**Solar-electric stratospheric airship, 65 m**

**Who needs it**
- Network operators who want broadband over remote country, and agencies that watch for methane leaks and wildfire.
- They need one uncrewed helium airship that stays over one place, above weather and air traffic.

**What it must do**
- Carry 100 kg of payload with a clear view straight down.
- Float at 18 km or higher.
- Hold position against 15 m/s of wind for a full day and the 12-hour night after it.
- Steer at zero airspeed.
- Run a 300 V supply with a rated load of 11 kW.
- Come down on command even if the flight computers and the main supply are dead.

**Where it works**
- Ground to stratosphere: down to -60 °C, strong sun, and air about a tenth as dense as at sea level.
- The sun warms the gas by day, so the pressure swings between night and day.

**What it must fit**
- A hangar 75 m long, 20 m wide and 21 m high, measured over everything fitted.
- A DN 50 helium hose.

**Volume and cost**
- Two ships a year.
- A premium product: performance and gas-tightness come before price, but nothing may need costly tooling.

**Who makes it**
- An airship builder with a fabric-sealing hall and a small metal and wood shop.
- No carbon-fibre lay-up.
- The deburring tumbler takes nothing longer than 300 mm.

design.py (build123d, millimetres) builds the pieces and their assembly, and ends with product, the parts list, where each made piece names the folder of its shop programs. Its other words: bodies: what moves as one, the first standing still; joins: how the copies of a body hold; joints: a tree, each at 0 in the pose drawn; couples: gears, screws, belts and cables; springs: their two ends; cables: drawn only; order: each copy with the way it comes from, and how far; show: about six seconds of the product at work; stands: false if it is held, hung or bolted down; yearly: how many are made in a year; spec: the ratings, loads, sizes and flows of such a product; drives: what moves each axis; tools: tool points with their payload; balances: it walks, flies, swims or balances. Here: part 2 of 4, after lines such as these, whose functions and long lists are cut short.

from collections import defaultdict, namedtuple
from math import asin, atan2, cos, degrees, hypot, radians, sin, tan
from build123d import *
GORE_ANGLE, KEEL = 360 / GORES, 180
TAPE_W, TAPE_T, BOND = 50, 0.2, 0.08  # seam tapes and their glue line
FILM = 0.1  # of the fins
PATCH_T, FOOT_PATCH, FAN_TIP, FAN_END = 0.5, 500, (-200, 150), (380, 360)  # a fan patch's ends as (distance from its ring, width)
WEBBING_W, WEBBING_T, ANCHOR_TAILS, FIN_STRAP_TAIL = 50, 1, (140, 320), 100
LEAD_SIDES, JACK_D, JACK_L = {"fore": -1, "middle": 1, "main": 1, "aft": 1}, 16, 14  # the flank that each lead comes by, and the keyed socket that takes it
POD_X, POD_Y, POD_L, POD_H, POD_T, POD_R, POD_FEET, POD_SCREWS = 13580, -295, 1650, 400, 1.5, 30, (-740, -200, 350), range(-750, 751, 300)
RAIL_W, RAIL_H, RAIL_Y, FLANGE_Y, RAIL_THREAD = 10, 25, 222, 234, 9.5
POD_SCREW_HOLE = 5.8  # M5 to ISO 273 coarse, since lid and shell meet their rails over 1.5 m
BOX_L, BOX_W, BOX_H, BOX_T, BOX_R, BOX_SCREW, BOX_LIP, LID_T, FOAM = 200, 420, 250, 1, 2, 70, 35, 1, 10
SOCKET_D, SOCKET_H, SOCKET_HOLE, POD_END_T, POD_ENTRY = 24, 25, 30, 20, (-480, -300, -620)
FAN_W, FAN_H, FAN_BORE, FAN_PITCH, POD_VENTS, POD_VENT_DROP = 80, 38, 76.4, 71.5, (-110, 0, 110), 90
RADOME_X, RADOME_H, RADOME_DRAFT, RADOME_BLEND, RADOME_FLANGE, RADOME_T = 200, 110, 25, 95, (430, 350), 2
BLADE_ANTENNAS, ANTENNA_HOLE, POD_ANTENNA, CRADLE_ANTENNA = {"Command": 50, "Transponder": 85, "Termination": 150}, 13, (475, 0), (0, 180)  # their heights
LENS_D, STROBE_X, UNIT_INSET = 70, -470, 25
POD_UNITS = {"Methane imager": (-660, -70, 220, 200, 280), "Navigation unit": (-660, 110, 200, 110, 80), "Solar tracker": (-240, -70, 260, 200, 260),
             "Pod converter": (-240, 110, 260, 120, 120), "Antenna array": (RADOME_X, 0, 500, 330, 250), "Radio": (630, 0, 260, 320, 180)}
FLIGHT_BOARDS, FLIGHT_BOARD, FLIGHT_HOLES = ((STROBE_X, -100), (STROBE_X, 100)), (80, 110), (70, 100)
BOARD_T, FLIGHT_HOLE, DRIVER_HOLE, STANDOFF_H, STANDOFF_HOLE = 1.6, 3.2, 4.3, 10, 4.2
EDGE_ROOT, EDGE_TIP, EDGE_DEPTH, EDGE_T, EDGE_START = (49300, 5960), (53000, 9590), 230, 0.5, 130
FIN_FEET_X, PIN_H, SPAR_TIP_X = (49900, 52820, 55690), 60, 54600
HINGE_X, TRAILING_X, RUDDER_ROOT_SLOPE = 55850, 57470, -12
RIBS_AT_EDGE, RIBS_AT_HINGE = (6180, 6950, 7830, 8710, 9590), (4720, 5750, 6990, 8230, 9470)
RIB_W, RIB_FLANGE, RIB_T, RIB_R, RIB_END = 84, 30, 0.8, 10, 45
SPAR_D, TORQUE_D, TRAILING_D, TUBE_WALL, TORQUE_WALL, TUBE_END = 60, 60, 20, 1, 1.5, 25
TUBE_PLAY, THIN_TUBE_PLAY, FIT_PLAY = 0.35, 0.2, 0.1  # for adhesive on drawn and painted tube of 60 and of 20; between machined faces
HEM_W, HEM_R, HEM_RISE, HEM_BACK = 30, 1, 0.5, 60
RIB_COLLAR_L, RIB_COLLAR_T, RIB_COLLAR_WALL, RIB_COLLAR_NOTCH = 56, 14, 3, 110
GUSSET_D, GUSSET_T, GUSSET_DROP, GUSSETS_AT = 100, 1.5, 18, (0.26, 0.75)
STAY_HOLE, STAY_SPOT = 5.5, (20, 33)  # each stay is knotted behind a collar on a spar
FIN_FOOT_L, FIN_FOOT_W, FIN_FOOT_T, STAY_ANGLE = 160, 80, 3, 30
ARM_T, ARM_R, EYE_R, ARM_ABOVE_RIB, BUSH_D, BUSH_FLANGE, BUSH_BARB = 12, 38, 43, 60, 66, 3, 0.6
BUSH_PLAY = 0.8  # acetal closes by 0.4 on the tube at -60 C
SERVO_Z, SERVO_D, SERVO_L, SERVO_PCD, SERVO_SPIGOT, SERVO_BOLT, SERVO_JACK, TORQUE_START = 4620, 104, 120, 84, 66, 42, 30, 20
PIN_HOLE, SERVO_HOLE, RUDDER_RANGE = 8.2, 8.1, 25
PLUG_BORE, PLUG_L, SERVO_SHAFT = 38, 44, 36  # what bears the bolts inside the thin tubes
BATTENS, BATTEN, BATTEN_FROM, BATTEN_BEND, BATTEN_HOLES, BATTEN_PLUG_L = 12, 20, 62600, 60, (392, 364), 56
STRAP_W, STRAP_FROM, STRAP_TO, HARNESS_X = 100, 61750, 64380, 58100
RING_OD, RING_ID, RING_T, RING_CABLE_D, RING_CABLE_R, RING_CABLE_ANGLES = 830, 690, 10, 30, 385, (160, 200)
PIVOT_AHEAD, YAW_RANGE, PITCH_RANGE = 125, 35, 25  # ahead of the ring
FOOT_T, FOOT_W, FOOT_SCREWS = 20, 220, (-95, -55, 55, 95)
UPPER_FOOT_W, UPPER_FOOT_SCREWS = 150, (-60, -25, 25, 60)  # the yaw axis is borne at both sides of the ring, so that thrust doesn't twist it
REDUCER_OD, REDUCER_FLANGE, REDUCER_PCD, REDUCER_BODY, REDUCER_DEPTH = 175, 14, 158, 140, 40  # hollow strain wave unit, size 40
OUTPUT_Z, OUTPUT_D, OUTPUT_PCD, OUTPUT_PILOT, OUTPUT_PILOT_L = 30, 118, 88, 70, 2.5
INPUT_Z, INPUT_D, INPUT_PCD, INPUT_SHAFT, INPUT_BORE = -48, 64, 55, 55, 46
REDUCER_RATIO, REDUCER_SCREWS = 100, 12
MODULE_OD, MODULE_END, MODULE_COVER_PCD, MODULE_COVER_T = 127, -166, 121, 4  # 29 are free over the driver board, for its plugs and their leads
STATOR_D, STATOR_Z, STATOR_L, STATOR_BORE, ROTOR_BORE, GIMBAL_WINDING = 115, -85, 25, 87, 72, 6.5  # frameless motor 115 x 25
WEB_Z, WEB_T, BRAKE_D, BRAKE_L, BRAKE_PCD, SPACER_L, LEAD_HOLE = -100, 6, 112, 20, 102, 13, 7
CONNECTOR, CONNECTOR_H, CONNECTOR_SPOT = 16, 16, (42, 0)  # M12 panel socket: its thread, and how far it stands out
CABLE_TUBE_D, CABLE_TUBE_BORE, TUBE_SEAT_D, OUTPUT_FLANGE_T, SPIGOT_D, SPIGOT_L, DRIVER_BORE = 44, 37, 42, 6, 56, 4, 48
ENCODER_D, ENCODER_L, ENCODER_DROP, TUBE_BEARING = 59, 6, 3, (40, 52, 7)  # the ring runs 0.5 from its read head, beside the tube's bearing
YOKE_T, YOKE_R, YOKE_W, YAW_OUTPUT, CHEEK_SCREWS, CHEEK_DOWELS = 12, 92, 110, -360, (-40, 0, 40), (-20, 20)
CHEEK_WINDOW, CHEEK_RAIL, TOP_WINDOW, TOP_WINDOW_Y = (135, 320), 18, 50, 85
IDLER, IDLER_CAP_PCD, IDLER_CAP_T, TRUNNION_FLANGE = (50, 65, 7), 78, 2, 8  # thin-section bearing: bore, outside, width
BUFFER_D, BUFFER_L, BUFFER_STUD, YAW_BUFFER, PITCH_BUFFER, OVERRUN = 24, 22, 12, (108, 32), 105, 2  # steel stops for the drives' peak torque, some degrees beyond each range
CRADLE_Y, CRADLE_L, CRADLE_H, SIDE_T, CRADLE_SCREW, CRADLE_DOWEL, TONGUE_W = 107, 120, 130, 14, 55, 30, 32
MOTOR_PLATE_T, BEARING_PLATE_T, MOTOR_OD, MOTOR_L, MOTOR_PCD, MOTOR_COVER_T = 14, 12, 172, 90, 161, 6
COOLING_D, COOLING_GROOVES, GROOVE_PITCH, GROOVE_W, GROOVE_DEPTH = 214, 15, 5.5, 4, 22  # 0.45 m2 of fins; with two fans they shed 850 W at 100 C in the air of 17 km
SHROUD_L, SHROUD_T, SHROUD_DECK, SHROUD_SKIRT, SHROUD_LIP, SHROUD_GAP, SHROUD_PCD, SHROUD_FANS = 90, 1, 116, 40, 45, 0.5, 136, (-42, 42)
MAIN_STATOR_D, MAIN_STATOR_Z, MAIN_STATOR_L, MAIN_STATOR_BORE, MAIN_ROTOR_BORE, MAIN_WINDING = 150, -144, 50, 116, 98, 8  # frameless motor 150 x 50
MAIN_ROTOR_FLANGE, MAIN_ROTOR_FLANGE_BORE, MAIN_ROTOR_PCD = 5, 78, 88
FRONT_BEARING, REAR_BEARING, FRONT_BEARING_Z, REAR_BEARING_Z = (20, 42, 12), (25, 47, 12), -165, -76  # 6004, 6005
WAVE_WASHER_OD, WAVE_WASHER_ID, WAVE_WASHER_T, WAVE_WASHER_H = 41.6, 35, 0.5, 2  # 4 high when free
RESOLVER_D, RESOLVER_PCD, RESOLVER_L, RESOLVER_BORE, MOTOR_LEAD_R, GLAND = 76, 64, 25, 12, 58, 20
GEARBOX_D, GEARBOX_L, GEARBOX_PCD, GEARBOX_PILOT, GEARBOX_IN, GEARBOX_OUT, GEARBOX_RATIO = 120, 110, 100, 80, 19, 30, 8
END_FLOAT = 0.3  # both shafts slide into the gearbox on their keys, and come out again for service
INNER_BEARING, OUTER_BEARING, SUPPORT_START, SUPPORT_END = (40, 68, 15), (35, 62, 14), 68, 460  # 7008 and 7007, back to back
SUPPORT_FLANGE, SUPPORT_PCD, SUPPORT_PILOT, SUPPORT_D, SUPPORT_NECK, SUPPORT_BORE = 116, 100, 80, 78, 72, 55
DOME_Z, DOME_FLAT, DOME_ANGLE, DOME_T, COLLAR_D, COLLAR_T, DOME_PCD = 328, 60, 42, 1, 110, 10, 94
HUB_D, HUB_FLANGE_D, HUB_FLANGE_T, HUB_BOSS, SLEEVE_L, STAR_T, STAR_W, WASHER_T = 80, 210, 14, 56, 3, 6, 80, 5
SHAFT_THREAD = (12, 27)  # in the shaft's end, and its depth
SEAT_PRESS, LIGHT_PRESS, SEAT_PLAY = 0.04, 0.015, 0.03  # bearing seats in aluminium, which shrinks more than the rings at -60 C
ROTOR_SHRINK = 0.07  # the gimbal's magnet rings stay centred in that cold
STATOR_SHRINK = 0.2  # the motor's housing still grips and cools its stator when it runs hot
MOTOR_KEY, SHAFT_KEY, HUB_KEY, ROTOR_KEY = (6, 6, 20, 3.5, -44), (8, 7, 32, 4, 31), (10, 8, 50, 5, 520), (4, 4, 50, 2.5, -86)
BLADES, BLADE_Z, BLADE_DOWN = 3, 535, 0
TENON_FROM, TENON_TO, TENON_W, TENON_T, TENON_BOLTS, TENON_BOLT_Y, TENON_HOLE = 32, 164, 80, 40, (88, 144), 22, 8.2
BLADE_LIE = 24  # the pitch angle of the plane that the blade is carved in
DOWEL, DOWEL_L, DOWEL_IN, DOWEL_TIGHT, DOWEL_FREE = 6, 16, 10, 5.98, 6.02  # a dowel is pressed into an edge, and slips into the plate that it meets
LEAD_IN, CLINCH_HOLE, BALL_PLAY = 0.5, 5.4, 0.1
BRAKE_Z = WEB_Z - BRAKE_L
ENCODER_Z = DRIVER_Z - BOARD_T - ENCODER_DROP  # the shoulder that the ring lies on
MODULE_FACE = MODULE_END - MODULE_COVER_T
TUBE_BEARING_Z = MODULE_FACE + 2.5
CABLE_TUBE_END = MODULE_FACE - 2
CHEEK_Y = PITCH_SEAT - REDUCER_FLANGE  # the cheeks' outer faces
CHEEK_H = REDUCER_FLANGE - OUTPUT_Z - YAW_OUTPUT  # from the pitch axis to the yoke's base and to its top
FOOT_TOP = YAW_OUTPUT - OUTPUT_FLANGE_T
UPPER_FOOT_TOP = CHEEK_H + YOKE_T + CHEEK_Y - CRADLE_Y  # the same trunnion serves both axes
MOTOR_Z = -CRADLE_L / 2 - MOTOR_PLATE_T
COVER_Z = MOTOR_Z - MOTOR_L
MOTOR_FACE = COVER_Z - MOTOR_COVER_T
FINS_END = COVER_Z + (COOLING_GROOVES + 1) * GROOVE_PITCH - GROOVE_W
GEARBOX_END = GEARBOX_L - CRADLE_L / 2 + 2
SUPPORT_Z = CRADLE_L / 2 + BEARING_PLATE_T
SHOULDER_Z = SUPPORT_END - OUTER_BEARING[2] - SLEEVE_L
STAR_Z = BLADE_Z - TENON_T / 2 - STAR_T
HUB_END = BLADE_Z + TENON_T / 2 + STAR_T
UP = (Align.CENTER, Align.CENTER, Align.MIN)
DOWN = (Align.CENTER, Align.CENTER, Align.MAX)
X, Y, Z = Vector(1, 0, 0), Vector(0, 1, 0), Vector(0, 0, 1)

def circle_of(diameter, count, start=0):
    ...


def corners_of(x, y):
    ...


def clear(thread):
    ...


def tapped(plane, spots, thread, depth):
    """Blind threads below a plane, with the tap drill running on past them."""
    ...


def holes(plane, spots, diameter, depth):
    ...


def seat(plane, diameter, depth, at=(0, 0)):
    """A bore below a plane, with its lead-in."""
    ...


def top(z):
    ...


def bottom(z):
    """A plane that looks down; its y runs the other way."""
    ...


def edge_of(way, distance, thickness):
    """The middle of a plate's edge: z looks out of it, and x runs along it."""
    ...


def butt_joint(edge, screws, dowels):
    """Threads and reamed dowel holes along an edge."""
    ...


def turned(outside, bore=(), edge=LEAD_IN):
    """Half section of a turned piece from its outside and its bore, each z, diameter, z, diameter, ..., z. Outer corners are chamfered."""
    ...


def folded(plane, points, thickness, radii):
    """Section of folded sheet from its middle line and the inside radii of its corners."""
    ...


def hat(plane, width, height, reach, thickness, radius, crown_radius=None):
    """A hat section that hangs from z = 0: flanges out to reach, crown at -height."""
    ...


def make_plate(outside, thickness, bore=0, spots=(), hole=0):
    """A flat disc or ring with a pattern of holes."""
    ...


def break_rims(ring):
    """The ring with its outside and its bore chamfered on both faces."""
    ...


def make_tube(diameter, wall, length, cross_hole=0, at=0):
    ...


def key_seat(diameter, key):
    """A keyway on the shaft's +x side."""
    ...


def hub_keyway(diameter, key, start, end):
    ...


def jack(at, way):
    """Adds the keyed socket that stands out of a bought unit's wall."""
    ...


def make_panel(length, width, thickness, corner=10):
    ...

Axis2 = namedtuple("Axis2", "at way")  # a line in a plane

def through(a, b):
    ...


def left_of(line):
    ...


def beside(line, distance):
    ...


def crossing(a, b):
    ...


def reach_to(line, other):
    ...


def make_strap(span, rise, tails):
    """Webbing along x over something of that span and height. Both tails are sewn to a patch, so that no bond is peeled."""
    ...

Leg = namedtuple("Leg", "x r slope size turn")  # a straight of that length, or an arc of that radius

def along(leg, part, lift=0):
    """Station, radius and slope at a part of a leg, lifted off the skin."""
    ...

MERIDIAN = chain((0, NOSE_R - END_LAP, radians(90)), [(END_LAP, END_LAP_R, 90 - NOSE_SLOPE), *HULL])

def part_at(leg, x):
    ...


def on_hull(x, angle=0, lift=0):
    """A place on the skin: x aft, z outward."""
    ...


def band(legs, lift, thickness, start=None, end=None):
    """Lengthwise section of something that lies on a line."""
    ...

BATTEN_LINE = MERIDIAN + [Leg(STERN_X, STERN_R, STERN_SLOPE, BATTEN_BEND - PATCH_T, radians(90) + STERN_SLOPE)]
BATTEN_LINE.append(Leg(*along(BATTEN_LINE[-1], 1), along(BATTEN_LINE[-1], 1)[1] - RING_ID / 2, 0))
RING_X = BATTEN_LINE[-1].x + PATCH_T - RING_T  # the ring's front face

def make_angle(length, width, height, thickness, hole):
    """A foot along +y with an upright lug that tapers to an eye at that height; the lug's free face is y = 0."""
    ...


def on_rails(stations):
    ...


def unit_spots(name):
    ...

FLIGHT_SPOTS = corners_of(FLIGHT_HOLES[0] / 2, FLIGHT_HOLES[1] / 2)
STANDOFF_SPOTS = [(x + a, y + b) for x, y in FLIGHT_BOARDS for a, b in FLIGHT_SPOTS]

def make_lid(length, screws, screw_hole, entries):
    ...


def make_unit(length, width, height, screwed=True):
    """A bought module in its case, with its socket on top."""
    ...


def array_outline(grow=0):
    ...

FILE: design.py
def make_antenna_array():
    """Its elements look out through the pod's floor."""
    with BuildPart() as array:
        add(make_unit(*POD_UNITS["Antenna array"][2:]))
        extrude(array_outline(-2), amount=-POD_T)
    return array.part


def make_blade_antenna(name):
    """It stands on z = 0, with its socket below."""
    height = BLADE_ANTENNAS[name]
    with BuildPart() as antenna:
        add(make_panel(100, 40, 4, 15))
        with BuildSketch(Plane.XZ):
            Polygon((-35, 1), (35, 1), (45, height), (10, height), align=None)
        extrude(amount=3, both=True)
        Cylinder((ANTENNA_HOLE - 1) / 2, JACK_L, align=DOWN)
    return antenna.part


FAN_SPOTS = corners_of(FAN_PITCH / 2, FAN_PITCH / 2)


def make_fan():
    """It blows toward z = 0."""
    with BuildPart() as fan:
        add(make_panel(FAN_W, FAN_W, FAN_H, 4))
        Hole(FAN_BORE / 2)
        holes(top(FAN_H), FAN_SPOTS, 4.3, FAN_H)
        Cylinder(20, FAN_H - 2, align=UP)
        with PolarLocations(FAN_BORE / 4 + 0.5, 4, 45):
            Box(FAN_BORE / 2, 3, 4, align=UP)  # struts
        with Locations((0, 0, FAN_H / 2 + 2)), PolarLocations(26, 5):
            Box(20, 24, 1.5, rotation=(50, 0, 0))
    return fan.part


def make_pod_shell():
    floor = top(POD_T - POD_H)
    with BuildPart() as shell:
        extrude(hat(Plane.YZ, BOX_W, POD_H, FLANGE_Y, POD_T, BOX_R, POD_R), amount=POD_L / 2, both=True)
        holes(top(0), on_rails(POD_SCREWS), POD_SCREW_HOLE, POD_T)
        holes(floor, [spot for name in POD_UNITS for spot in unit_spots(name)] + [(STROBE_X, 0)], clear(5), POD_T)
        holes(floor, STANDOFF_SPOTS, STANDOFF_HOLE, POD_T)
        holes(floor, [POD_ANTENNA], ANTENNA_HOLE, POD_T)
        extrude(Pos(RADOME_X, 0, -POD_H) * array_outline(), amount=POD_T, mode=Mode.SUBTRACT)
        holes(floor, [POD_UNITS["Methane imager"][:2]], LENS_D, POD_T)
    return shell.part


def make_pod_lid():
    return make_lid(POD_L, POD_SCREWS, POD_SCREW_HOLE, POD_ENTRY)


def make_pod_end():
    with BuildPart() as end:
        with BuildSketch() as outline:
            Rectangle(BOX_W - 2 * POD_T, POD_H - POD_T, align=(Align.CENTER, Align.MAX))
            fillet(outline.vertices().group_by(Axis.Y)[0], POD_R)
        extrude(amount=POD_END_T)
        holes(top(POD_END_T), [(y, -POD_VENT_DROP) for y in POD_VENTS], FAN_BORE, POD_END_T)
    return end.part


def make_pod_lining():
    return make_panel(POD_L - 2 * POD_END_T - 2, POD_H - POD_T - POD_R - 2, FOAM, 4)


def radome_form(offset, depth, margin=0):
    """The radome's inside, offset outward, on a base of that depth."""
    with BuildPart() as form:
        extrude(array_outline(1 + offset / cos(radians(RADOME_DRAFT))), amount=RADOME_H + offset, taper=RADOME_DRAFT)
        fillet(form.edges().group_by(Axis.Z)[-1], RADOME_BLEND + offset)
        split(bisect_by=top(offset), keep=Keep.TOP)
        with Locations((0, 0, offset)):
            Box(*[side + 2 * margin for side in RADOME_FLANGE], depth, align=DOWN)
    return form.part


def make_radome():
    with BuildPart() as radome:
        add(radome_form(RADOME_T, RADOME_T))
        add(radome_form(0, 1), mode=Mode.SUBTRACT)
    return radome.part


def make_strobe():
    with BuildPart() as strobe:
        Cylinder(28, 45, align=UP)
        fillet(strobe.edges().sort_by(Axis.Z)[-1], 20)
    return strobe.part


def make_flight_board():
    with BuildPart() as board:
        Box(*FLIGHT_BOARD, BOARD_T, align=UP)
        holes(top(BOARD_T), FLIGHT_SPOTS, FLIGHT_HOLE, BOARD_T)
    return board.part


# ======== Fins: laid out in the plane of station and radius

def laid_along(line, distance=0):
    """A place on a line of the fin: x along it, z to its left."""
    at = line.at + line.way * distance
    return Pos(at.X, 0, at.Y) * Rot(0, -degrees(atan2(line.way.Y, line.way.X)), 0)


def stood_along(line, distance=0):
    """A place on a line of the fin: z along it."""
    return laid_along(line, distance) * Rot(0, 90, 0)


def upright(x):
    return through((x, 0), (x, 1))


PINS = [Vector(at.X, at.Z) for at in (on_hull(x, lift=PATCH_T + PIN_H).position for x in FIN_FEET_X)]
EDGE, HINGE, TRAILING = through(EDGE_ROOT, EDGE_TIP), upright(HINGE_X), upright(TRAILING_X)
RIBS = [through(crossing(EDGE, through((0, a), (1, a))), (HINGE_X, b)) for a, b in zip(RIBS_AT_EDGE, RIBS_AT_HINGE)]  # the tops of their webs
RUDDER_RIBS = [through((HINGE_X, z), (HINGE_X + 1, z + tan(radians(RUDDER_ROOT_SLOPE)) * (z == RIBS_AT_HINGE[0]))) for z in RIBS_AT_HINGE]
NOSE_POST, FRONT_SPAR, REAR_SPAR = Axis2(PINS[0], left_of(RIBS[0])), through(PINS[1], crossing(RIBS[-1], upright(SPAR_TIP_X))), Axis2(PINS[2], Vector(0, 1))
SPARS = {"Nose post": (NOSE_POST, RIBS[0]), "Front spar": (FRONT_SPAR, RIBS[-1]), "Rear spar": (REAR_SPAR, RIBS[-1])}  # its line, the last rib that it passes
SPAR_LENGTHS = {name: round(reach_to(line, rib) + 2 * TUBE_END, -1) for name, (line, rib) in SPARS.items()}
TORQUE_L = RIBS_AT_HINGE[-1] + TUBE_END - SERVO_Z - TORQUE_START
TRAILING_Z = round(crossing(TRAILING, RUDDER_RIBS[0]).Y - TUBE_END)
TRAILING_L = RIBS_AT_HINGE[-1] + TUBE_END - TRAILING_Z
ARM_L = HINGE_X - REAR_SPAR.at.X
SERVO_SPOTS = circle_of(SERVO_PCD, 4, 45)


def collar_on(tube, rib):
    """Where a collar sits: square to its tube, just under the rib's bends."""
    depth = RIB_T + RIB_R + RIB_COLLAR_L / 2 * abs(tube.way.dot(rib.way))
    return stood_along(tube, reach_to(tube, beside(rib, -depth)) - RIB_COLLAR_T)


def make_rib(line, start, end, tubes):
    """A channel along x with its flanges down, and an oval hole where each tube passes at its slant."""
    y, t = (RIB_W - RIB_T) / 2, RIB_T / 2
    with BuildPart() as rib:
        extrude(folded(Plane.YZ.offset(start), [(-y, -RIB_FLANGE), (-y, -t), (y, -t), (y, -RIB_FLANGE)], RIB_T, (RIB_R, RIB_R)), amount=end - start)
        with BuildSketch():
            for tube, diameter in tubes:
                square, play = tube.way.dot(left_of(line)), TUBE_PLAY if diameter > TRAILING_D else THIN_TUBE_PLAY
                length = (diameter + RIB_T * abs(tube.way.dot(line.way))) / square
                with Locations((reach_to(beside(line, -t), tube), 0)):
                    if length - diameter > 0.01:
                        Ellipse((length + play) / 2, (diameter + play) / 2)
                    else:
                        Circle((diameter + play) / 2)
        extrude(amount=-RIB_T, mode=Mode.SUBTRACT)
    return rib.part


def make_fin_rib(number):
    line = RIBS[number - 1]
    tubes = [(tube, SPAR_D) for tube in (NOSE_POST, FRONT_SPAR, REAR_SPAR)[number > 1:]]
    return make_rib(line, reach_to(line, beside(EDGE, -RIB_W / 2 - 2)), reach_to(line, REAR_SPAR) + RIB_END, tubes)


def make_rudder_rib(number=2):
    line = RUDDER_RIBS[number - 1]
    return make_rib(line, -RIB_END, reach_to(line, TRAILING) + TRAILING_D, [(HINGE, TORQUE_D), (TRAILING, TRAILING_D)])


def make_rudder_root_rib():
    return make_rudder_rib(1)


def make_spar(name):
    return make_tube(SPAR_D, TUBE_WALL, SPAR_LENGTHS[name], PIN_HOLE, TUBE_END)


def make_torque_tube():
    return make_tube(TORQUE_D, TORQUE_WALL, TORQUE_L, SERVO_HOLE, SERVO_BOLT - TORQUE_START)


def make_plug(tube, wall, bore, cross_hole):
    """Bonded into a tube where a bolt passes."""
    with BuildPart() as plug:
        revolve(turned((0, tube - 2 * wall - TUBE_PLAY, PLUG_L), (0, bore, PLUG_L)))
        holes(Plane.XZ.offset(tube / 2), [(0, PLUG_L / 2)], cross_hole, tube)
    return plug.part


def make_spar_plug():
    return make_plug(SPAR_D, TUBE_WALL, PLUG_BORE, PIN_HOLE)


def make_torque_sleeve():
    return make_plug(TORQUE_D, TORQUE_WALL, SERVO_SHAFT, SERVO_HOLE)


def make_trailing_tube():
    return make_tube(TRAILING_D, TUBE_WALL, TRAILING_L)


def make_leading_edge():
    """A U along x with its nose on z = 0 and its legs down. The ribs plug into it; its ends follow the hull and the tip rib."""
    r = RIB_W / 2 + EDGE_T
    tip = reach_to(beside(EDGE, -r), beside(RIBS[-1], 4))
    rake = [(EDGE_DEPTH - r) * rib.way.dot(EDGE.way) / rib.way.cross(EDGE.way).Z for rib in (RIBS[0], RIBS[-1])]
    with BuildPart() as edge:
        with BuildSketch(Plane.YZ):
            for radius, mode in ((r, Mode.ADD), (RIB_W / 2, Mode.SUBTRACT)):
                with Locations((0, -r)):
                    Circle(radius, mode=mode)
                    Rectangle(2 * radius, EDGE_DEPTH, align=(Align.CENTER, Align.MAX), mode=mode)
        extrude(amount=2 * tip)
        with BuildSketch(Plane.XZ):
            Polygon((EDGE_START, 1), (EDGE_START, -r - 2), (EDGE_START + rake[0], -EDGE_DEPTH), (tip + rake[1], -EDGE_DEPTH), (tip, -r - 2), (tip, 1), align=None)
        extrude(amount=RIB_W, both=True, mode=Mode.INTERSECT)
    return edge.part


def make_skin(lower, upper, front, rear, *notches, hem_from=0):
    """Film for one field of the frame, with a hem that is bonded to each rib. Its origin is on the lower rib. notches: (middle, width, height) round fittings."""
    lower, upper, front, rear, origin = *[Axis2(line.at - lower.at, line.way) for line in (lower, beside(upper, -RIB_T), front, rear)], lower.at
    fold, t = HEM_R + FILM, FILM / 2
    with BuildPart() as skin:
        with BuildSketch():
            low, high = beside(lower, fold + HEM_RISE), beside(upper, -fold - HEM_RISE)
            Polygon(*[crossing(a, b) for a, b in ((low, front), (low, rear), (high, rear), (high, front))], align=None)
            for middle, *size in notches:
                with Locations(middle - origin):
                    Rectangle(*size, mode=Mode.SUBTRACT)
        extrude(amount=FILM)
        for line, side, first in ((lower, 1, hem_from), (upper, -1, 0)):
            start, end = max(first, reach_to(line, front) + HEM_BACK), reach_to(line, rear) - HEM_BACK
            across = Plane(line.at + line.way * start, x_dir=left_of(line), z_dir=line.way)
            extrude(folded(across, [(side * (fold + HEM_RISE + 1), t), (side * t, t), (side * t, HEM_W)], FILM, [HEM_R]), amount=end - start, dir=line.way)
    return skin.part


def arm_notches(line, bay):
    """Room for the hinge arm above a rib."""
    return [(Vector(line.at.X, RIBS_AT_HINGE[bay] + ARM_ABOVE_RIB + ARM_T / 2), 2 * EYE_R + 10, ARM_T + 16)] if bay else []


def collar_notch(tube, rib):
    return crossing(tube, rib), RIB_COLLAR_NOTCH, RIB_COLLAR_NOTCH


def make_front_skin(number):
    field = RIBS[number - 1], RIBS[number], beside(EDGE, -EDGE_T), beside(FRONT_SPAR, SPAR_D / 2), collar_notch(FRONT_SPAR, RIBS[number])
    if number > 1:
        return make_skin(*field)
    return make_skin(*field, (crossing(NOSE_POST, RIBS[0]), SPAR_D + 40, 4 * TUBE_END), hem_from=reach_to(RIBS[0], NOSE_POST) + 2 * HEM_BACK)


def make_middle_skin(number):
    notches = *[collar_notch(spar, RIBS[number]) for spar in (FRONT_SPAR, REAR_SPAR)], *arm_notches(REAR_SPAR, number - 1)
    return make_skin(RIBS[number - 1], RIBS[number], beside(FRONT_SPAR, -SPAR_D / 2), beside(REAR_SPAR, SPAR_D / 2), *notches)


def make_rudder_skin(number=2):
    collar = collar_notch(HINGE, RUDDER_RIBS[number])
    return make_skin(RUDDER_RIBS[number - 1], RUDDER_RIBS[number], beside(HINGE, -TORQUE_D / 2), beside(TRAILING, TRAILING_D / 2), collar, *arm_notches(HINGE, number - 1))


def make_rudder_root_skin():
    return make_rudder_skin(1)


def make_rib_collar():
    """Bonded round a spar or torque tube and between a rib's flanges; it passes the torque and takes the stays."""
    with BuildPart() as collar:
        with BuildSketch() as outline:
            Circle(SPAR_D / 2 + RIB_COLLAR_WALL)
            RectangleRounded(RIB_COLLAR_L, RIB_W - 2 * RIB_T - 2 * BOND, 3)
            fillet(outline.vertices().filter_by(lambda v: 1 < abs(v.Y) < SPAR_D / 2), 10)
        extrude(amount=RIB_COLLAR_T)
        seat(top(RIB_COLLAR_T), SPAR_D + TUBE_PLAY, RIB_COLLAR_T)
        holes(top(RIB_COLLAR_T), corners_of(*STAY_SPOT), STAY_HOLE, RIB_COLLAR_T)
    return collar.part


def make_gusset():
    """Stiffens a rib's flange between two tubes."""
    return make_plate(GUSSET_D, GUSSET_T)


def make_fin_foot():
    return make_angle(FIN_FOOT_L, FIN_FOOT_W, PIN_H, FIN_FOOT_T, 8.4)


def make_fin_strap():
    """Holds a fin foot down on its patch."""
    return make_strap(FIN_FOOT_L, FIN_FOOT_T, [FIN_STRAP_TAIL] * 2)


def make_hinge_arm(eye_r=EYE_R, eye=BUSH_D, spots=()):
    """Bonded on the rear spar, which is at -x; the eye is at the origin."""
    with BuildPart() as arm:
        with BuildSketch() as outline:
            Circle(eye_r)
            Rectangle(ARM_L, 30, align=(Align.MAX, Align.CENTER))
            with Locations((-ARM_L, 0)):
                Circle(ARM_R)
            fillet(outline.vertices().filter_by(lambda v: abs(v.Y) > 1), 8)
        extrude(amount=ARM_T)
        seat(top(ARM_T), eye, ARM_T)
        seat(top(ARM_T), SPAR_D + TUBE_PLAY, ARM_T, (-ARM_L, 0))
        if spots:
            holes(top(ARM_T), spots, clear(5), ARM_T)
    return arm.part


def make_servo_bracket():
    return make_hinge_arm(SERVO_D / 2, TORQUE_D + 2, SERVO_SPOTS)


def make_hinge_bush():
    """Its barb snaps out under the arm."""
    r, bore, end = (BUSH_D - FIT_PLAY) / 2, (TORQUE_D + BUSH_PLAY) / 2, ARM_T + BUSH_FLANGE
    with BuildPart() as bush:
        with BuildSketch(Plane.XZ):
            Polygon((bore, -BUSH_FLANGE), (r - LEAD_IN, -BUSH_FLANGE), (r + BUSH_BARB, -2 * LEAD_IN), (r + BUSH_BARB, -FIT_PLAY), (r, -FIT_PLAY), (r, ARM_T), (r + 4, ARM_T), (r + 4, end),
                    (bore + LEAD_IN, end), (bore, end - LEAD_IN), align=None)
        revolve()
    return bush.part


def make_servo_case():
    with BuildPart() as case:
        revolve(turned((-SERVO_L, 76, -60, SERVO_D, 0), (-SERVO_L, 0, -40, SERVO_SHAFT, 0)))
        jack((SERVO_D / 2, 0, -SERVO_JACK), X)
        holes(top(0), SERVO_SPOTS, 5, 12)
    return case.part


def make_servo_output():
    with BuildPart() as output:
        revolve(turned((-39.8, SERVO_SHAFT - FIT_PLAY, SERVO_SPIGOT)))
        with Locations(Plane.XZ), Locations((0, SERVO_BOLT)):
            Cylinder(SERVO_HOLE / 2, TORQUE_D, mode=Mode.SUBTRACT)
    return output.part


# ======== Stern frame

def make_stern_strap():
    with BuildPart() as strap:
        extrude(band(MERIDIAN, 0, PATCH_T, STRAP_FROM, STRAP_TO), amount=STRAP_W / 2, both=True)
    return strap.part


def batten_legs():
    """The line under a batten: along the stern, then round the ring's rim."""
    first = next(k for k, leg in enumerate(BATTEN_LINE) if along(leg, 1)[0] > BATTEN_FROM)
    arc = BATTEN_LINE[first]
    x, r, slope = along(arc, part_at(arc, BATTEN_FROM))
    lead = Leg(x - 2 * BATTEN * cos(slope), r - 2 * BATTEN * sin(slope), slope, 2 * BATTEN, 0)
    return [lead, Leg(x, r, slope, arc.size, slope - along(arc, 1)[2]), *BATTEN_LINE[first + 1:]]


def make_batten():
    with BuildPart() as batten:
        for inset, mode in ((0, Mode.ADD), (TUBE_WALL, Mode.SUBTRACT)):
            extrude(band(batten_legs(), PATCH_T + inset, BATTEN - 2 * inset), amount=BATTEN / 2 - inset, both=True, mode=mode)
        holes(Plane.YZ.offset(RING_X + RING_T + BATTEN), [(0, r) for r in BATTEN_HOLES], clear(5), BATTEN)
    return batten.part


def make_batten_plug():
    """Lets the screws clamp through solid metal. x runs outward from the batten's end."""
    side = BATTEN - 2 * TUBE_WALL - THIN_TUBE_PLAY
    with BuildPart() as plug:
        with Locations((BATTEN_PLUG_L / 2, 0)):
            add(make_panel(BATTEN_PLUG_L, side, side, 2))
        holes(top(side), [(r - RING_ID / 2, 0) for r in BATTEN_HOLES], clear(5), side)
    return plug.part


# On the ring and in the drive, x points down and z aft.
BATTEN_SPOTS = [spot for r in BATTEN_HOLES for spot in circle_of(2 * r, BATTENS)]
FOOT_SPOTS, UPPER_FOOT_SPOTS = [(FOOT_T / 2 - FOOT_TOP, y) for y in FOOT_SCREWS], [(YOKE_T / 2 - UPPER_FOOT_TOP, y) for y in UPPER_FOOT_SCREWS]
RING_CABLE_SPOTS = [circle_of(2 * RING_CABLE_R, 1, angle - KEEL)[0] for angle in RING_CABLE_ANGLES]


def stern_ring_blank():
    with BuildPart() as ring:
        add(make_plate(RING_OD, RING_T, RING_ID, BATTEN_SPOTS, 5))
        holes(top(RING_T), FOOT_SPOTS, clear(8), RING_T)
        holes(top(RING_T), UPPER_FOOT_SPOTS, clear(6), RING_T)
        holes(top(RING_T), RING_CABLE_SPOTS, RING_CABLE_D, RING_T)
    return ring.part


def make_stern_ring():
    return break_rims(stern_ring_blank())


# ======== Gimbal

FLANGE_SPOTS, OUTPUT_SPOTS, INPUT_SPOTS = circle_of(REDUCER_PCD, REDUCER_SCREWS, 15), circle_of(OUTPUT_PCD, REDUCER_SCREWS), circle_of(INPUT_PCD, 6)
BRAKE_SPOTS, COVER_SPOTS, IDLER_SPOTS = circle_of(BRAKE_PCD, 3), circle_of(MODULE_COVER_PCD, 4, 45), circle_of(IDLER_CAP_PCD, 4, 45)
CHEEK_SPOTS, CHEEK_DOWEL_SPOTS = [[(x, side * (CHEEK_Y - YOKE_T / 2)) for x in row for side in (-1, 1)] for row in (CHEEK_SCREWS, CHEEK_DOWELS)]
LEAD_SPOT = (-BRAKE_PCD / 2, 0)
# On the driver board, whose y runs the other way
FEED_SOCKET, MOTOR_SOCKET, BRAKE_SOCKET, HALL_SOCKET, READER_SPOT = (0, 40), (-39, -11), (-31, -27), (-42, -21), (0, -35)
OUTPUT_GRIP = 6  # left under the heads of the output's screws


def output_seat(thickness, spots=OUTPUT_SPOTS):
    """What a plate needs to sit on a module's output or a trunnion with its top face: pilot bore, screw holes, and counterbores from below."""
    seat(top(thickness), SPIGOT_D + 0.04, thickness)
    holes(top(thickness), spots, clear(6), thickness)
    holes(bottom(0), spots, 11, thickness - OUTPUT_GRIP)


def idler_seat():
    """The bore of a trunnion's bearing in a plate of the yoke's thickness, and the threads for its cap."""
    seat(top(YOKE_T), IDLER[1] + SEAT_PLAY, IDLER[2])
    Hole(IDLER[1] / 2 - 2)
    holes(top(YOKE_T), IDLER_SPOTS, 4, YOKE_T)


def foot_blank(radius, width, thickness):
    """It reaches from the yaw axis aft to the ring."""
    with BuildPart() as foot:
        with BuildSketch():
            with BuildLine():
                CenterArc((0, 0), radius, 95, 170)
                Polyline((PIVOT_AHEAD - 22, width / 2), (PIVOT_AHEAD, width / 2), (PIVOT_AHEAD, -width / 2), (PIVOT_AHEAD - 22, -width / 2))
            make_hull()
        extrude(amount=thickness)
    return foot.part


def make_gimbal_foot():
    with BuildPart() as foot:
        add(foot_blank(OUTPUT_D / 2 + 3, FOOT_W, FOOT_T))
        output_seat(FOOT_T)
        holes(top(FOOT_T), [(YAW_BUFFER[0], side * YAW_BUFFER[1]) for side in (-1, 1)], BUFFER_STUD, FOOT_T)
        tapped(edge_of(X, PIVOT_AHEAD, FOOT_T), [(y, 0) for y in FOOT_SCREWS], 8, 17)
    return foot.part


def make_upper_foot():
    with BuildPart() as foot:
        add(foot_blank(IDLER_CAP_PCD / 2 + 9, UPPER_FOOT_W, YOKE_T))
        idler_seat()
        tapped(edge_of(X, PIVOT_AHEAD, YOKE_T), [(y, 0) for y in UPPER_FOOT_SCREWS], 6, 17)
    return foot.part


def make_yoke_base():
    with BuildPart() as base:
        with BuildSketch() as outline:
            Circle(YOKE_R)
            Rectangle(YOKE_W, 2 * CHEEK_Y)
            fillet(outline.vertices().filter_by(lambda v: 1 < abs(v.Y) < YOKE_R), 12)
        extrude(amount=YOKE_T)
        seat(top(YOKE_T), REDUCER_BODY + 0.04, YOKE_T)
        holes(top(YOKE_T), FLANGE_SPOTS + CHEEK_SPOTS, clear(6), YOKE_T)
        holes(top(YOKE_T), CHEEK_DOWEL_SPOTS, DOWEL_FREE, YOKE_T)
    return base.part


def make_yoke_top():
    """Closes the yoke to a frame, and carries the upper trunnion."""
    with BuildPart() as bridge:
        Box(YOKE_W, 2 * CHEEK_Y, YOKE_T, align=UP)
        output_seat(YOKE_T, OUTPUT_SPOTS[::2])
        holes(top(YOKE_T), [(0, side * TOP_WINDOW_Y) for side in (-1, 1)], TOP_WINDOW, YOKE_T)
        holes(top(YOKE_T), CHEEK_SPOTS, clear(6), YOKE_T)
        holes(top(YOKE_T), CHEEK_DOWEL_SPOTS, DOWEL_FREE, YOKE_T)
    return bridge.part


def cheek_blank():
    """A cheek with the pitch axis at its origin and y up; its outer face is on top. The ends of its curved slot stop the pitch."""
    def half_width(y):
        return YOKE_R - (YOKE_R - YOKE_W / 2) * y / CHEEK_H

    stop = PITCH_RANGE + OVERRUN
    with BuildPart() as cheek:
        with BuildSketch():
            Polygon(*[(side * half_width(abs(y)), side * y) for side in (1, -1) for y in (-CHEEK_H, 0, CHEEK_H)], align=None)
            with BuildSketch(mode=Mode.SUBTRACT) as windows:
                Polygon(*[(side * (half_width(y) - CHEEK_RAIL), y) for side in (1, -1) for y in CHEEK_WINDOW[::side]], align=None)
                fillet(windows.vertices(), 15)
                mirror(about=Plane.XZ)
            SlotArc(CenterArc((0, 0), PITCH_BUFFER, 90 - stop, 2 * stop, mode=Mode.PRIVATE), BUFFER_D + 2, mode=Mode.SUBTRACT)
        extrude(amount=YOKE_T)
        for way in (Y, -Y):
            butt_joint(edge_of(way, CHEEK_H, YOKE_T), CHEEK_SCREWS, CHEEK_DOWELS)
    return cheek.part


def make_drive_cheek():
    with BuildPart() as cheek:
        add(cheek_blank())
        seat(top(YOKE_T), REDUCER_BODY + 0.04, YOKE_T)
        holes(top(YOKE_T), FLANGE_SPOTS, clear(6), YOKE_T)
    return cheek.part


def make_idler_cheek():
    with BuildPart() as cheek:
        add(cheek_blank())
        idler_seat()
    return cheek.part


def make_idler_cap():
    return make_plate(IDLER_CAP_PCD + 14, IDLER_CAP_T, IDLER[1] - 4, IDLER_SPOTS, clear(4))


def make_trunnion():
    end = CHEEK_Y - CRADLE_Y
    with BuildPart() as trunnion:
        revolve(turned((-SPIGOT_L, SPIGOT_D, 0, OUTPUT_PCD + 14, TRUNNION_FLANGE, IDLER[0] + 4, end - IDLER[2], IDLER[0] + SEAT_PRESS, end), (-SPIGOT_L, IDLER[0] - 8, end)))
        holes(top(TRUNNION_FLANGE), OUTPUT_SPOTS[::2], 6, TRUNNION_FLANGE)
    return trunnion.part

def make_module_housing():
    with BuildPart() as housing:
        revolve(turned((MODULE_END, MODULE_OD, -REDUCER_DEPTH - 8, REDUCER_BODY + 10, -18, REDUCER_OD, 0),
                       (MODULE_END, STATOR_D, WEB_Z, ROTOR_BORE + 4, WEB_Z + WEB_T, STATOR_D - 4, STATOR_Z, STATOR_D + 0.05, -REDUCER_DEPTH - 1, REDUCER_BODY + 0.02, 0)))
        tapped(top(0), FLANGE_SPOTS, 6, 11)
        tapped(bottom(MODULE_END), COVER_SPOTS, 3, 8)
        holes(bottom(WEB_Z), BRAKE_SPOTS, 4, WEB_T)
        holes(bottom(WEB_Z), [LEAD_SPOT], LEAD_HOLE, WEB_T)
    return housing.part


def make_rotor_sleeve():
    """One key drives the magnet ring, which is shrunk on, and the brake's disc, which floats."""
    end = BRAKE_Z + 3
    with BuildPart() as sleeve:
        revolve(turned((end, ROTOR_BORE - FIT_PLAY, STATOR_Z - 2, ROTOR_BORE + ROTOR_SHRINK, STATOR_Z + STATOR_L + 2, ROTOR_BORE + 4, INPUT_Z + 3),
                       (end, INPUT_D, INPUT_Z - 4, INPUT_BORE, INPUT_Z, INPUT_D + 0.03, INPUT_Z + 3)))
        holes(top(INPUT_Z), INPUT_SPOTS, clear(4), 4)
        extrude(key_seat(ROTOR_BORE, ROTOR_KEY), amount=ROTOR_KEY[1], mode=Mode.SUBTRACT)
    return sleeve.part


def make_output_flange():
    """Piloted in the reducer's output."""
    end = OUTPUT_FLANGE_T + SPIGOT_L
    with BuildPart() as flange:
        revolve(turned((-OUTPUT_PILOT_L, OUTPUT_PILOT - SEAT_PLAY, 0, OUTPUT_D, OUTPUT_FLANGE_T, SPIGOT_D, end), (-OUTPUT_PILOT_L, INPUT_SHAFT + 3, 2, TUBE_SEAT_D, end)))
        holes(top(OUTPUT_FLANGE_T), OUTPUT_SPOTS, clear(6), OUTPUT_FLANGE_T)
    return flange.part


def make_cable_tube():
    """Its bearing, the encoder's ring and the output flange each sit on a turned seat, against a shoulder."""
    end, seat_d = OUTPUT_Z + OUTPUT_FLANGE_T + SPIGOT_L, TUBE_SEAT_D - SEAT_PLAY
    with BuildPart() as tube:
        revolve(turned((CABLE_TUBE_END, TUBE_BEARING[0] + LIGHT_PRESS, TUBE_BEARING_Z + TUBE_BEARING[2], seat_d, ENCODER_Z, CABLE_TUBE_D, OUTPUT_Z + 2, seat_d, end),
                       (CABLE_TUBE_END, CABLE_TUBE_BORE, end), edge=0.3))
    return tube.part


def make_module_cover():
    """Piloted in the housing. Its bearing steadies the cable tube beside the encoder's ring."""
    pilot, end = MODULE_END + 2, TUBE_BEARING_Z + TUBE_BEARING[2]
    with BuildPart() as cover:
        revolve(turned((MODULE_FACE, MODULE_OD + 3, MODULE_END, STATOR_D - SEAT_PLAY, pilot, TUBE_BEARING[1] + 8, end), (MODULE_FACE, TUBE_BEARING[1] - 4, TUBE_BEARING_Z - 0.5, TUBE_BEARING[1] + SEAT_PLAY, end)))
        holes(top(MODULE_END), COVER_SPOTS, clear(3), MODULE_COVER_T)
        holes(top(pilot), [CONNECTOR_SPOT], CONNECTOR, pilot - MODULE_FACE)
    return cover.part


def make_driver_board():
    """Its parts face the cover."""
    with BuildPart() as board:
        add(make_plate(BRAKE_D, BOARD_T, DRIVER_BORE, BRAKE_SPOTS, DRIVER_HOLE))
        holes(top(BOARD_T), [LEAD_SPOT], LEAD_HOLE, BOARD_T)
    return board.part


def make_reducer_housing():
    with BuildPart() as case:
        revolve(turned((-REDUCER_DEPTH, REDUCER_BODY, 0, REDUCER_OD, REDUCER_FLANGE, REDUCER_BODY, OUTPUT_Z - 1), (-REDUCER_DEPTH, INPUT_SHAFT + 0.2, 2, OUTPUT_D + 0.1, OUTPUT_Z - 1)))
        holes(top(REDUCER_FLANGE), FLANGE_SPOTS, clear(6), REDUCER_FLANGE)
    return case.part


def make_reducer_output():
    with BuildPart() as output:
        revolve(turned((2.1, OUTPUT_D, OUTPUT_Z), (2.1, INPUT_SHAFT + 0.2, OUTPUT_Z - OUTPUT_PILOT_L - 0.5, OUTPUT_PILOT, OUTPUT_Z)))
        holes(top(OUTPUT_Z), OUTPUT_SPOTS, 6, 9)
    return output.part


def make_reducer_input():
    with BuildPart() as shaft:
        revolve(turned((INPUT_Z, INPUT_D, -REDUCER_DEPTH - 0.2, INPUT_SHAFT, OUTPUT_Z + 1), (INPUT_Z, INPUT_BORE, OUTPUT_Z + 1)))
        holes(bottom(INPUT_Z), INPUT_SPOTS, 4, 4.5)
    return shaft.part


def make_stator(outside, bore, length, winding):
    """Lamination stack on z = 0, with its potted end windings."""
    with BuildPart() as stator:
        revolve(turned((-winding, outside - 6, 0, outside, length, outside - 6, length + winding), (-winding, bore + 3, 0, bore, length, bore + 3, length + winding)))
    return stator.part


def make_gimbal_rotor():
    with BuildPart() as rotor:
        revolve(turned((-2, STATOR_BORE - 1.2, STATOR_L + 2), (-2, ROTOR_BORE, STATOR_L + 2)))
        hub_keyway(ROTOR_BORE, ROTOR_KEY, -2, STATOR_L + 2)
    return rotor.part


def make_brake_body():
    with BuildPart() as body:
        revolve(turned((0, BRAKE_D, BRAKE_L), (0, ROTOR_BORE + 4, 11, 91, 17, ROTOR_BORE + 4, BRAKE_L), edge=0))
        holes(top(BRAKE_L), BRAKE_SPOTS, 4.3, BRAKE_L)
        holes(top(BRAKE_L), [LEAD_SPOT], LEAD_HOLE, BRAKE_L)
    return body.part


def make_brake_disc():
    with BuildPart() as disc:
        revolve(turned((11.1, 90, 16.9), (11.1, ROTOR_BORE, 16.9)))
        hub_keyway(ROTOR_BORE, ROTOR_KEY, 0, BRAKE_L)
    return disc.part


def make_encoder_reader():
    with BuildPart() as reader, Locations(READER_SPOT):
        Box(16, 10, 8, align=UP)
    return reader.part


def make_encoder_ring():
    return make_plate(ENCODER_D, ENCODER_L, TUBE_SEAT_D)


def make_buffer():
    """A steel pin in a hard, damping sleeve, with its stud below z = 0."""
    with BuildPart() as buffer:
        revolve(turned((-BUFFER_STUD, BUFFER_STUD, 0, BUFFER_D, BUFFER_L)))
        with BuildSketch(top(BUFFER_L)):
            RegularPolygon(4, 6, major_radius=False)
        extrude(amount=-6, mode=Mode.SUBTRACT)
    return buffer.part


# ======== Propeller drive

CRADLE_SPOTS, CRADLE_DOWEL_SPOTS = corners_of(CRADLE_SCREW, CRADLE_Y - SIDE_T / 2), corners_of(CRADLE_DOWEL, CRADLE_Y - SIDE_T / 2)
MOTOR_SPOTS, GEARBOX_SPOTS, SUPPORT_SPOTS = circle_of(MOTOR_PCD, 6), circle_of(GEARBOX_PCD, 4, 45), circle_of(SUPPORT_PCD, 6)
RESOLVER_SPOTS, DOME_SPOTS, MAIN_ROTOR_SPOTS = circle_of(RESOLVER_PCD, 3, 60), circle_of(DOME_PCD, 4, 45), circle_of(MAIN_ROTOR_PCD, 6)
SHROUD_SPOTS, SHROUD_FAN_SPOTS = circle_of(SHROUD_PCD, 12)[5:8], [(x, y + middle) for middle in SHROUD_FANS for x, y in FAN_SPOTS]
TENON_SPOTS = [(r, side * TENON_BOLT_Y) for r in TENON_BOLTS for side in (-1, 1)]


def round_hub(spots):
    return [tuple(Vector(spot).rotate(Axis.Z, 360 * k / BLADES))[:2] for k in range(BLADES) for spot in spots]


def make_cradle_side():
    """The tongue on top carries a stop of the pitch axis."""
    with BuildPart() as side:
        with BuildSketch() as outline:
            Rectangle(CRADLE_L, CRADLE_H)
            SlotCenterPoint((0, PITCH_BUFFER / 2), (0, PITCH_BUFFER), TONGUE_W)
            fillet(outline.vertices().filter_by(lambda v: abs(v.X) < TONGUE_W and 0 < v.Y < PITCH_BUFFER - 1), 20)
        extrude(amount=SIDE_T)
        output_seat(SIDE_T)
        holes(top(SIDE_T), [(0, PITCH_BUFFER)], BUFFER_STUD, SIDE_T)
        for way in (X, -X):
            butt_joint(edge_of(way, CRADLE_L / 2, SIDE_T), (-CRADLE_SCREW, CRADLE_SCREW), (-CRADLE_DOWEL, CRADLE_DOWEL))
    return side.part


def make_motor_plate():
    """The gearbox's face is z = 0 and the motor's is on top, with its pilot."""
    face = MOTOR_PLATE_T + 2
    with BuildPart() as plate:
        with BuildSketch() as outline:
            Circle(MOTOR_OD / 2 + 2)
            RectangleRounded(CRADLE_H, 2 * CRADLE_Y, 6)
            fillet(outline.vertices().filter_by(lambda v: 1 < abs(v.Y) < MOTOR_OD / 2), 12)
        extrude(amount=MOTOR_PLATE_T)
        Cylinder(MAIN_STATOR_D / 2, face, align=UP)
        seat(top(face), REAR_BEARING[1] + SEAT_PLAY, REAR_BEARING[2])
        seat(bottom(0), GEARBOX_PILOT + 0.04, 2)
        Hole(REAR_BEARING[1] / 2 - 3)
        holes(top(face), CRADLE_SPOTS + GEARBOX_SPOTS, clear(6), face)
        holes(top(face), CRADLE_DOWEL_SPOTS, DOWEL_FREE, face)
        holes(top(face), MOTOR_SPOTS, clear(4), face)
    return plate.part


def make_bearing_plate():
    with BuildPart() as plate:
        add(make_panel(CRADLE_H, 2 * CRADLE_Y, BEARING_PLATE_T, 6))
        seat(top(BEARING_PLATE_T), SUPPORT_PILOT + 0.04, BEARING_PLATE_T)
        holes(top(BEARING_PLATE_T), CRADLE_SPOTS, clear(6), BEARING_PLATE_T)
        holes(top(BEARING_PLATE_T), CRADLE_DOWEL_SPOTS, DOWEL_FREE, BEARING_PLATE_T)
        holes(top(BEARING_PLATE_T), SUPPORT_SPOTS, 6, BEARING_PLATE_T)
    return plate.part


def make_motor_housing():
    """Heated to 150 C and shrunk on the stator, up to its shoulder."""
    pilot, grip, mouth = MAIN_STATOR_D + 0.05, MAIN_STATOR_D - STATOR_SHRINK, MAIN_STATOR_Z + MAIN_STATOR_L + 2 * LEAD_IN
    with BuildPart() as housing:
        revolve(turned((COVER_Z, COOLING_D, FINS_END, MOTOR_OD, MOTOR_Z), (COVER_Z, pilot, COVER_Z + 4, MAIN_STATOR_D - 5, MAIN_STATOR_Z, grip, mouth, pilot, MOTOR_Z)))
        with Locations((0, 0, mouth)):
            Cone(grip / 2, pilot / 2, 2 * LEAD_IN, align=DOWN, mode=Mode.SUBTRACT)
        with BuildSketch(Plane.XZ), Locations((COOLING_D / 2, (COVER_Z + FINS_END) / 2)), GridLocations(1, GROOVE_PITCH, 1, COOLING_GROOVES):
            Rectangle(2 * GROOVE_DEPTH, GROOVE_W)
        revolve(mode=Mode.SUBTRACT)
        tapped(top(MOTOR_Z), MOTOR_SPOTS, 4, 12)
        tapped(bottom(COVER_Z), MOTOR_SPOTS, 4, 12)
    return housing.part


def make_motor_cover():
    """The front bearing floats in it, against a wave washer."""
    end = FRONT_BEARING_Z + FRONT_BEARING[2]
    with BuildPart() as cover:
        revolve(turned((MOTOR_FACE, MOTOR_OD, COVER_Z, MAIN_STATOR_D, COVER_Z + 3, FRONT_BEARING[1] + 12, end),
                       (MOTOR_FACE, WAVE_WASHER_ID - 2, FRONT_BEARING_Z - WAVE_WASHER_H, FRONT_BEARING[1] + SEAT_PLAY, end)))
        holes(top(COVER_Z), MOTOR_SPOTS, clear(4), MOTOR_COVER_T)
        holes(top(COVER_Z + 3), RESOLVER_SPOTS + SHROUD_SPOTS, 4, MOTOR_COVER_T + 3)
        holes(top(COVER_Z + 3), [(MOTOR_LEAD_R, 0)], GLAND, MOTOR_COVER_T + 3)
    return cover.part


def make_motor_shroud():
    """Leads the fans' air down through the motor's fins. Built as it lies in the brake: the fans' face is z = 0, and x points forward."""
    r, axis, t = COOLING_D / 2 + SHROUD_GAP, SHROUD_DECK + SHROUD_T, SHROUD_T / 2
    x, y, skirt, lip = SHROUD_L / 2 - t, r + t, axis + SHROUD_SKIRT, axis - SHROUD_LIP
    front, rear = (Plane((at, 0, axis), x_dir=Z, z_dir=X) for at in (SHROUD_L / 2, SHROUD_T - SHROUD_L / 2))
    with BuildPart() as shroud:
        extrude(folded(Plane.YZ, [(-y, skirt), (-y, t), (y, t), (y, skirt)], SHROUD_T, (BOX_R, BOX_R)), amount=SHROUD_L / 2 - 2 * BOX_R, both=True)
        extrude(folded(Plane.XZ, [(-x, lip), (-x, t), (x, t), (x, lip)], SHROUD_T, (BOX_R, BOX_R)), amount=r - 2 * BOX_R, both=True)
        holes(rear, [(0, 0)], 2 * r, SHROUD_T)
        holes(front, SHROUD_SPOTS, clear(4), SHROUD_T)
        holes(front, [(-MOTOR_PCD / 2, 0)], 9, SHROUD_T)  # round a screw of the cover
        holes(top(SHROUD_T), [(0, middle) for middle in SHROUD_FANS], FAN_BORE, SHROUD_T)
        holes(top(SHROUD_T), SHROUD_FAN_SPOTS, CLINCH_HOLE, SHROUD_T)
    return shroud.part


def make_motor_shaft():
    drum, drum_end = MAIN_STATOR_Z - 2 + MAIN_ROTOR_FLANGE, MAIN_STATOR_Z + MAIN_STATOR_L + 2
    with BuildPart() as shaft:
        revolve(turned((COVER_Z - 26, RESOLVER_BORE - 0.03, COVER_Z - 9, FRONT_BEARING[0] + LIGHT_PRESS, FRONT_BEARING_Z + FRONT_BEARING[2], FRONT_BEARING[0] + 6, drum, MAIN_ROTOR_BORE - 0.03, drum_end,
                        REAR_BEARING[0] + 6, REAR_BEARING_Z, REAR_BEARING[0] + LIGHT_PRESS, -CRADLE_L / 2 - END_FLOAT, GEARBOX_IN - 0.02, -30)))
        holes(top(drum_end), circle_of(66, 6, 30), 22, drum_end - drum)
        tapped(bottom(drum), MAIN_ROTOR_SPOTS, 4, 9)
        extrude(key_seat(GEARBOX_IN, MOTOR_KEY), amount=MOTOR_KEY[1], mode=Mode.SUBTRACT)
    return shaft.part


def make_main_rotor():
    """Its inner flange is screwed to the shaft's drum."""
    flange = MAIN_ROTOR_FLANGE - 2
    with BuildPart() as rotor:
        revolve(turned((-2, MAIN_STATOR_BORE - 1.2, MAIN_STATOR_L + 2), (-2, MAIN_ROTOR_FLANGE_BORE, flange, MAIN_ROTOR_BORE, MAIN_STATOR_L + 2)))
        holes(top(flange), MAIN_ROTOR_SPOTS, clear(4), MAIN_ROTOR_FLANGE)
    return rotor.part


def make_resolver_stator():
    """Hangs below z = 0."""
    with BuildPart() as stator:
        revolve(turned((-RESOLVER_L, 52, -4, RESOLVER_D, 0), (-RESOLVER_L, 0, 2 - RESOLVER_L, 31, 0)))
        holes(top(0), RESOLVER_SPOTS, clear(4), 4)
    return stator.part


def make_resolver_rotor():
    with BuildPart() as rotor:
        revolve(turned((-19, 30, -3), (-19, RESOLVER_BORE, -3)))
    return rotor.part


def make_gearbox_case():
    start = -CRADLE_L / 2
    with BuildPart() as case:
        revolve(turned((start - 2, GEARBOX_PILOT, start, GEARBOX_D, start + GEARBOX_L), (start - 2, 32.1, 0, 56.1, start + GEARBOX_L)))
        holes(bottom(start), GEARBOX_SPOTS, 6, 16)
    return case.part


def make_gearbox_input():
    with BuildPart() as sun:
        revolve(turned((-CRADLE_L / 2, 32, 0), (-CRADLE_L / 2, GEARBOX_IN, -28, 0, 0)))
        hub_keyway(GEARBOX_IN, MOTOR_KEY, -CRADLE_L / 2, -28)
    return sun.part


def make_gearbox_output():
    with BuildPart() as carrier:
        revolve(turned((0.2, 56, GEARBOX_END), (0.2, 0, 8, GEARBOX_OUT, GEARBOX_END)))
        hub_keyway(GEARBOX_OUT, SHAFT_KEY, 8, GEARBOX_END)
    return carrier.part


def make_bearing_support():
    with BuildPart() as support:
        revolve(turned((SUPPORT_START, SUPPORT_PILOT, SUPPORT_Z, SUPPORT_FLANGE, SUPPORT_Z + 8, SUPPORT_D, DOME_Z - COLLAR_T, SUPPORT_NECK, SUPPORT_END),
                       (SUPPORT_START, INNER_BEARING[1] + SEAT_PLAY, SUPPORT_START + INNER_BEARING[2], SUPPORT_BORE, SUPPORT_END - OUTER_BEARING[2], OUTER_BEARING[1] + SEAT_PLAY, SUPPORT_END)))
        holes(top(SUPPORT_Z + 8), SUPPORT_SPOTS, clear(6), 8)
    return support.part


def make_propeller_shaft():
    with BuildPart() as shaft:
        revolve(turned((10, GEARBOX_OUT - 0.02, GEARBOX_END + END_FLOAT, INNER_BEARING[0] + 7, SUPPORT_START, INNER_BEARING[0] + SEAT_PRESS, SUPPORT_START + INNER_BEARING[2], INNER_BEARING[0] - 1,
                        SHOULDER_Z, OUTER_BEARING[0] + SEAT_PRESS, SUPPORT_END, OUTER_BEARING[0] - 0.02, HUB_END - 1)))
        tapped(top(HUB_END - 1), [(0, 0)], *SHAFT_THREAD)
        for diameter, key in ((GEARBOX_OUT, SHAFT_KEY), (OUTER_BEARING[0], HUB_KEY)):
            extrude(key_seat(diameter, key), amount=key[1], mode=Mode.SUBTRACT)
    return shaft.part


def make_preload_sleeve():
    """One lies on each side of the outer bearing. The first is faced to set the preload, and takes the hub screw's force past the balls."""
    with BuildPart() as sleeve:
        revolve(turned((0, OUTER_BEARING[0] + 8, SLEEVE_L), (0, OUTER_BEARING[0] + 0.1, SLEEVE_L)))
    return sleeve.part


def make_hub():
    """Its skirt laps the support's end as a labyrinth."""
    start, floor = SUPPORT_END - 8, SUPPORT_END + SLEEVE_L
    with BuildPart() as hub:
        revolve(turned((start, HUB_D, STAR_Z - HUB_FLANGE_T, HUB_FLANGE_D, STAR_Z, HUB_BOSS, HUB_END), (start, SUPPORT_NECK + 1, floor, OUTER_BEARING[0] + 0.02, HUB_END)))
        hub_keyway(OUTER_BEARING[0], HUB_KEY, floor, HUB_END)
        holes(top(STAR_Z), round_hub(TENON_SPOTS[:2]), 8, HUB_FLANGE_T)
    return hub.part


def make_hub_washer():
    return make_plate(HUB_BOSS - 2, WASHER_T, clear(12))


def make_hub_star():
    with BuildPart() as star:
        with BuildSketch() as outline:
            with PolarLocations(TENON_TO / 2 - 2, BLADES):
                Rectangle(TENON_TO - 4, STAR_W)
            fillet(outline.vertices(), 25)
        extrude(amount=STAR_T)
        Hole(HUB_BOSS / 2 + 0.15)
        holes(top(STAR_T), round_hub(TENON_SPOTS), clear(8), STAR_T)
    return star.part


def make_dome_collar():
    with BuildPart() as collar:
        revolve(turned((0, COLLAR_D, COLLAR_T), (0, SUPPORT_NECK + 0.1, COLLAR_T)))
        holes(top(COLLAR_T), DOME_SPOTS, 4, COLLAR_T)
    return collar.part


DOME_R, DOME_BORE = hypot(DOME_Z, DOME_FLAT), SUPPORT_NECK + 1


def make_dome():
    """The hull's tip: a cap about the gimbal's pivot, which swings with the drive. Its flat is z = 0 and it opens toward +z."""
    def on_cap(radius, angle):
        return radius * sin(angle), DOME_Z - radius * cos(angle)

    rim, start = radians(DOME_ANGLE), asin(DOME_FLAT / DOME_R)
    bore = DOME_BORE / 2
    with BuildPart() as dome:
        with BuildSketch(Plane.XZ):
            with BuildLine():
                inner, outer = (ThreePointArc(*[on_cap(radius, a) for a in (start, (start + rim) / 2, rim)]) for radius in (DOME_R, DOME_R + DOME_T / cos(start)))
                Polyline(inner @ 0, (bore, 0), (bore, -DOME_T), outer @ 0)
                Line(inner @ 1, outer @ 1)
            make_face()
        revolve()
        holes(top(0), DOME_SPOTS, clear(4), DOME_T)
    return dome.part


BLADE_POINTS = 24  # of the control polygon round each section


def outline_in(points):
    """Back and face: the spline inside a closed control polygon, with a slight crease at the tail. It is straight where four points are in line."""
    half, points = BLADE_POINTS // 2, points[-1:] + points + points[:2]
    knots = [(before + here * 4 + after) / 6 for before, here, after in zip(points, points[1:], points[2:])]
    ways = [(after - before) / 2 for before, after in zip(points, points[2:])]
    crease = knots[0] - points[1]
    ways[0], ways[-1] = ways[0] + crease / 2, ways[-1] - crease / 2
    return Wire([Edge.make_spline(knots[k:k + half + 1], [ways[k], ways[k + half]], parameters=list(range(half + 1)), scale=False) for k in (0, half)])


def blade_section(radius, chord, thickness, pitch):
    """An aerofoil from its tail, in the blade's own frame: x outward, y along the chord of the plane that it is carved in."""
    points = []
    for k in range(BLADE_POINTS):
        turn = radians(360 * k / BLADE_POINTS)
        back = (1 + cos(turn)) / 2
        half = sin(turn) * (thickness * 0.62 * (1 - 0.8 * back) + 1)
        points.append(Vector(radius, (back - 0.4) * chord, half - 0.12 * chord * back * (1 - back)).rotate(Axis.X, pitch - BLADE_LIE))
    return outline_in(points)


def tenon_section(radius):
    """A rectangle with soft corners, which lies square to the shaft."""
    quarter = [(1, 0), (1, 0.5), (1, 1), (0.8, 1), (0.55, 1), (0.27, 1), (0, 1)]
    half = quarter[:-1] + [(-y, z) for y, z in quarter[:0:-1]]
    return outline_in([Vector(radius, side * y * TENON_W / 2, side * z * TENON_T / 2).rotate(Axis.X, -BLADE_LIE) for side in (1, -1) for y, z in half])
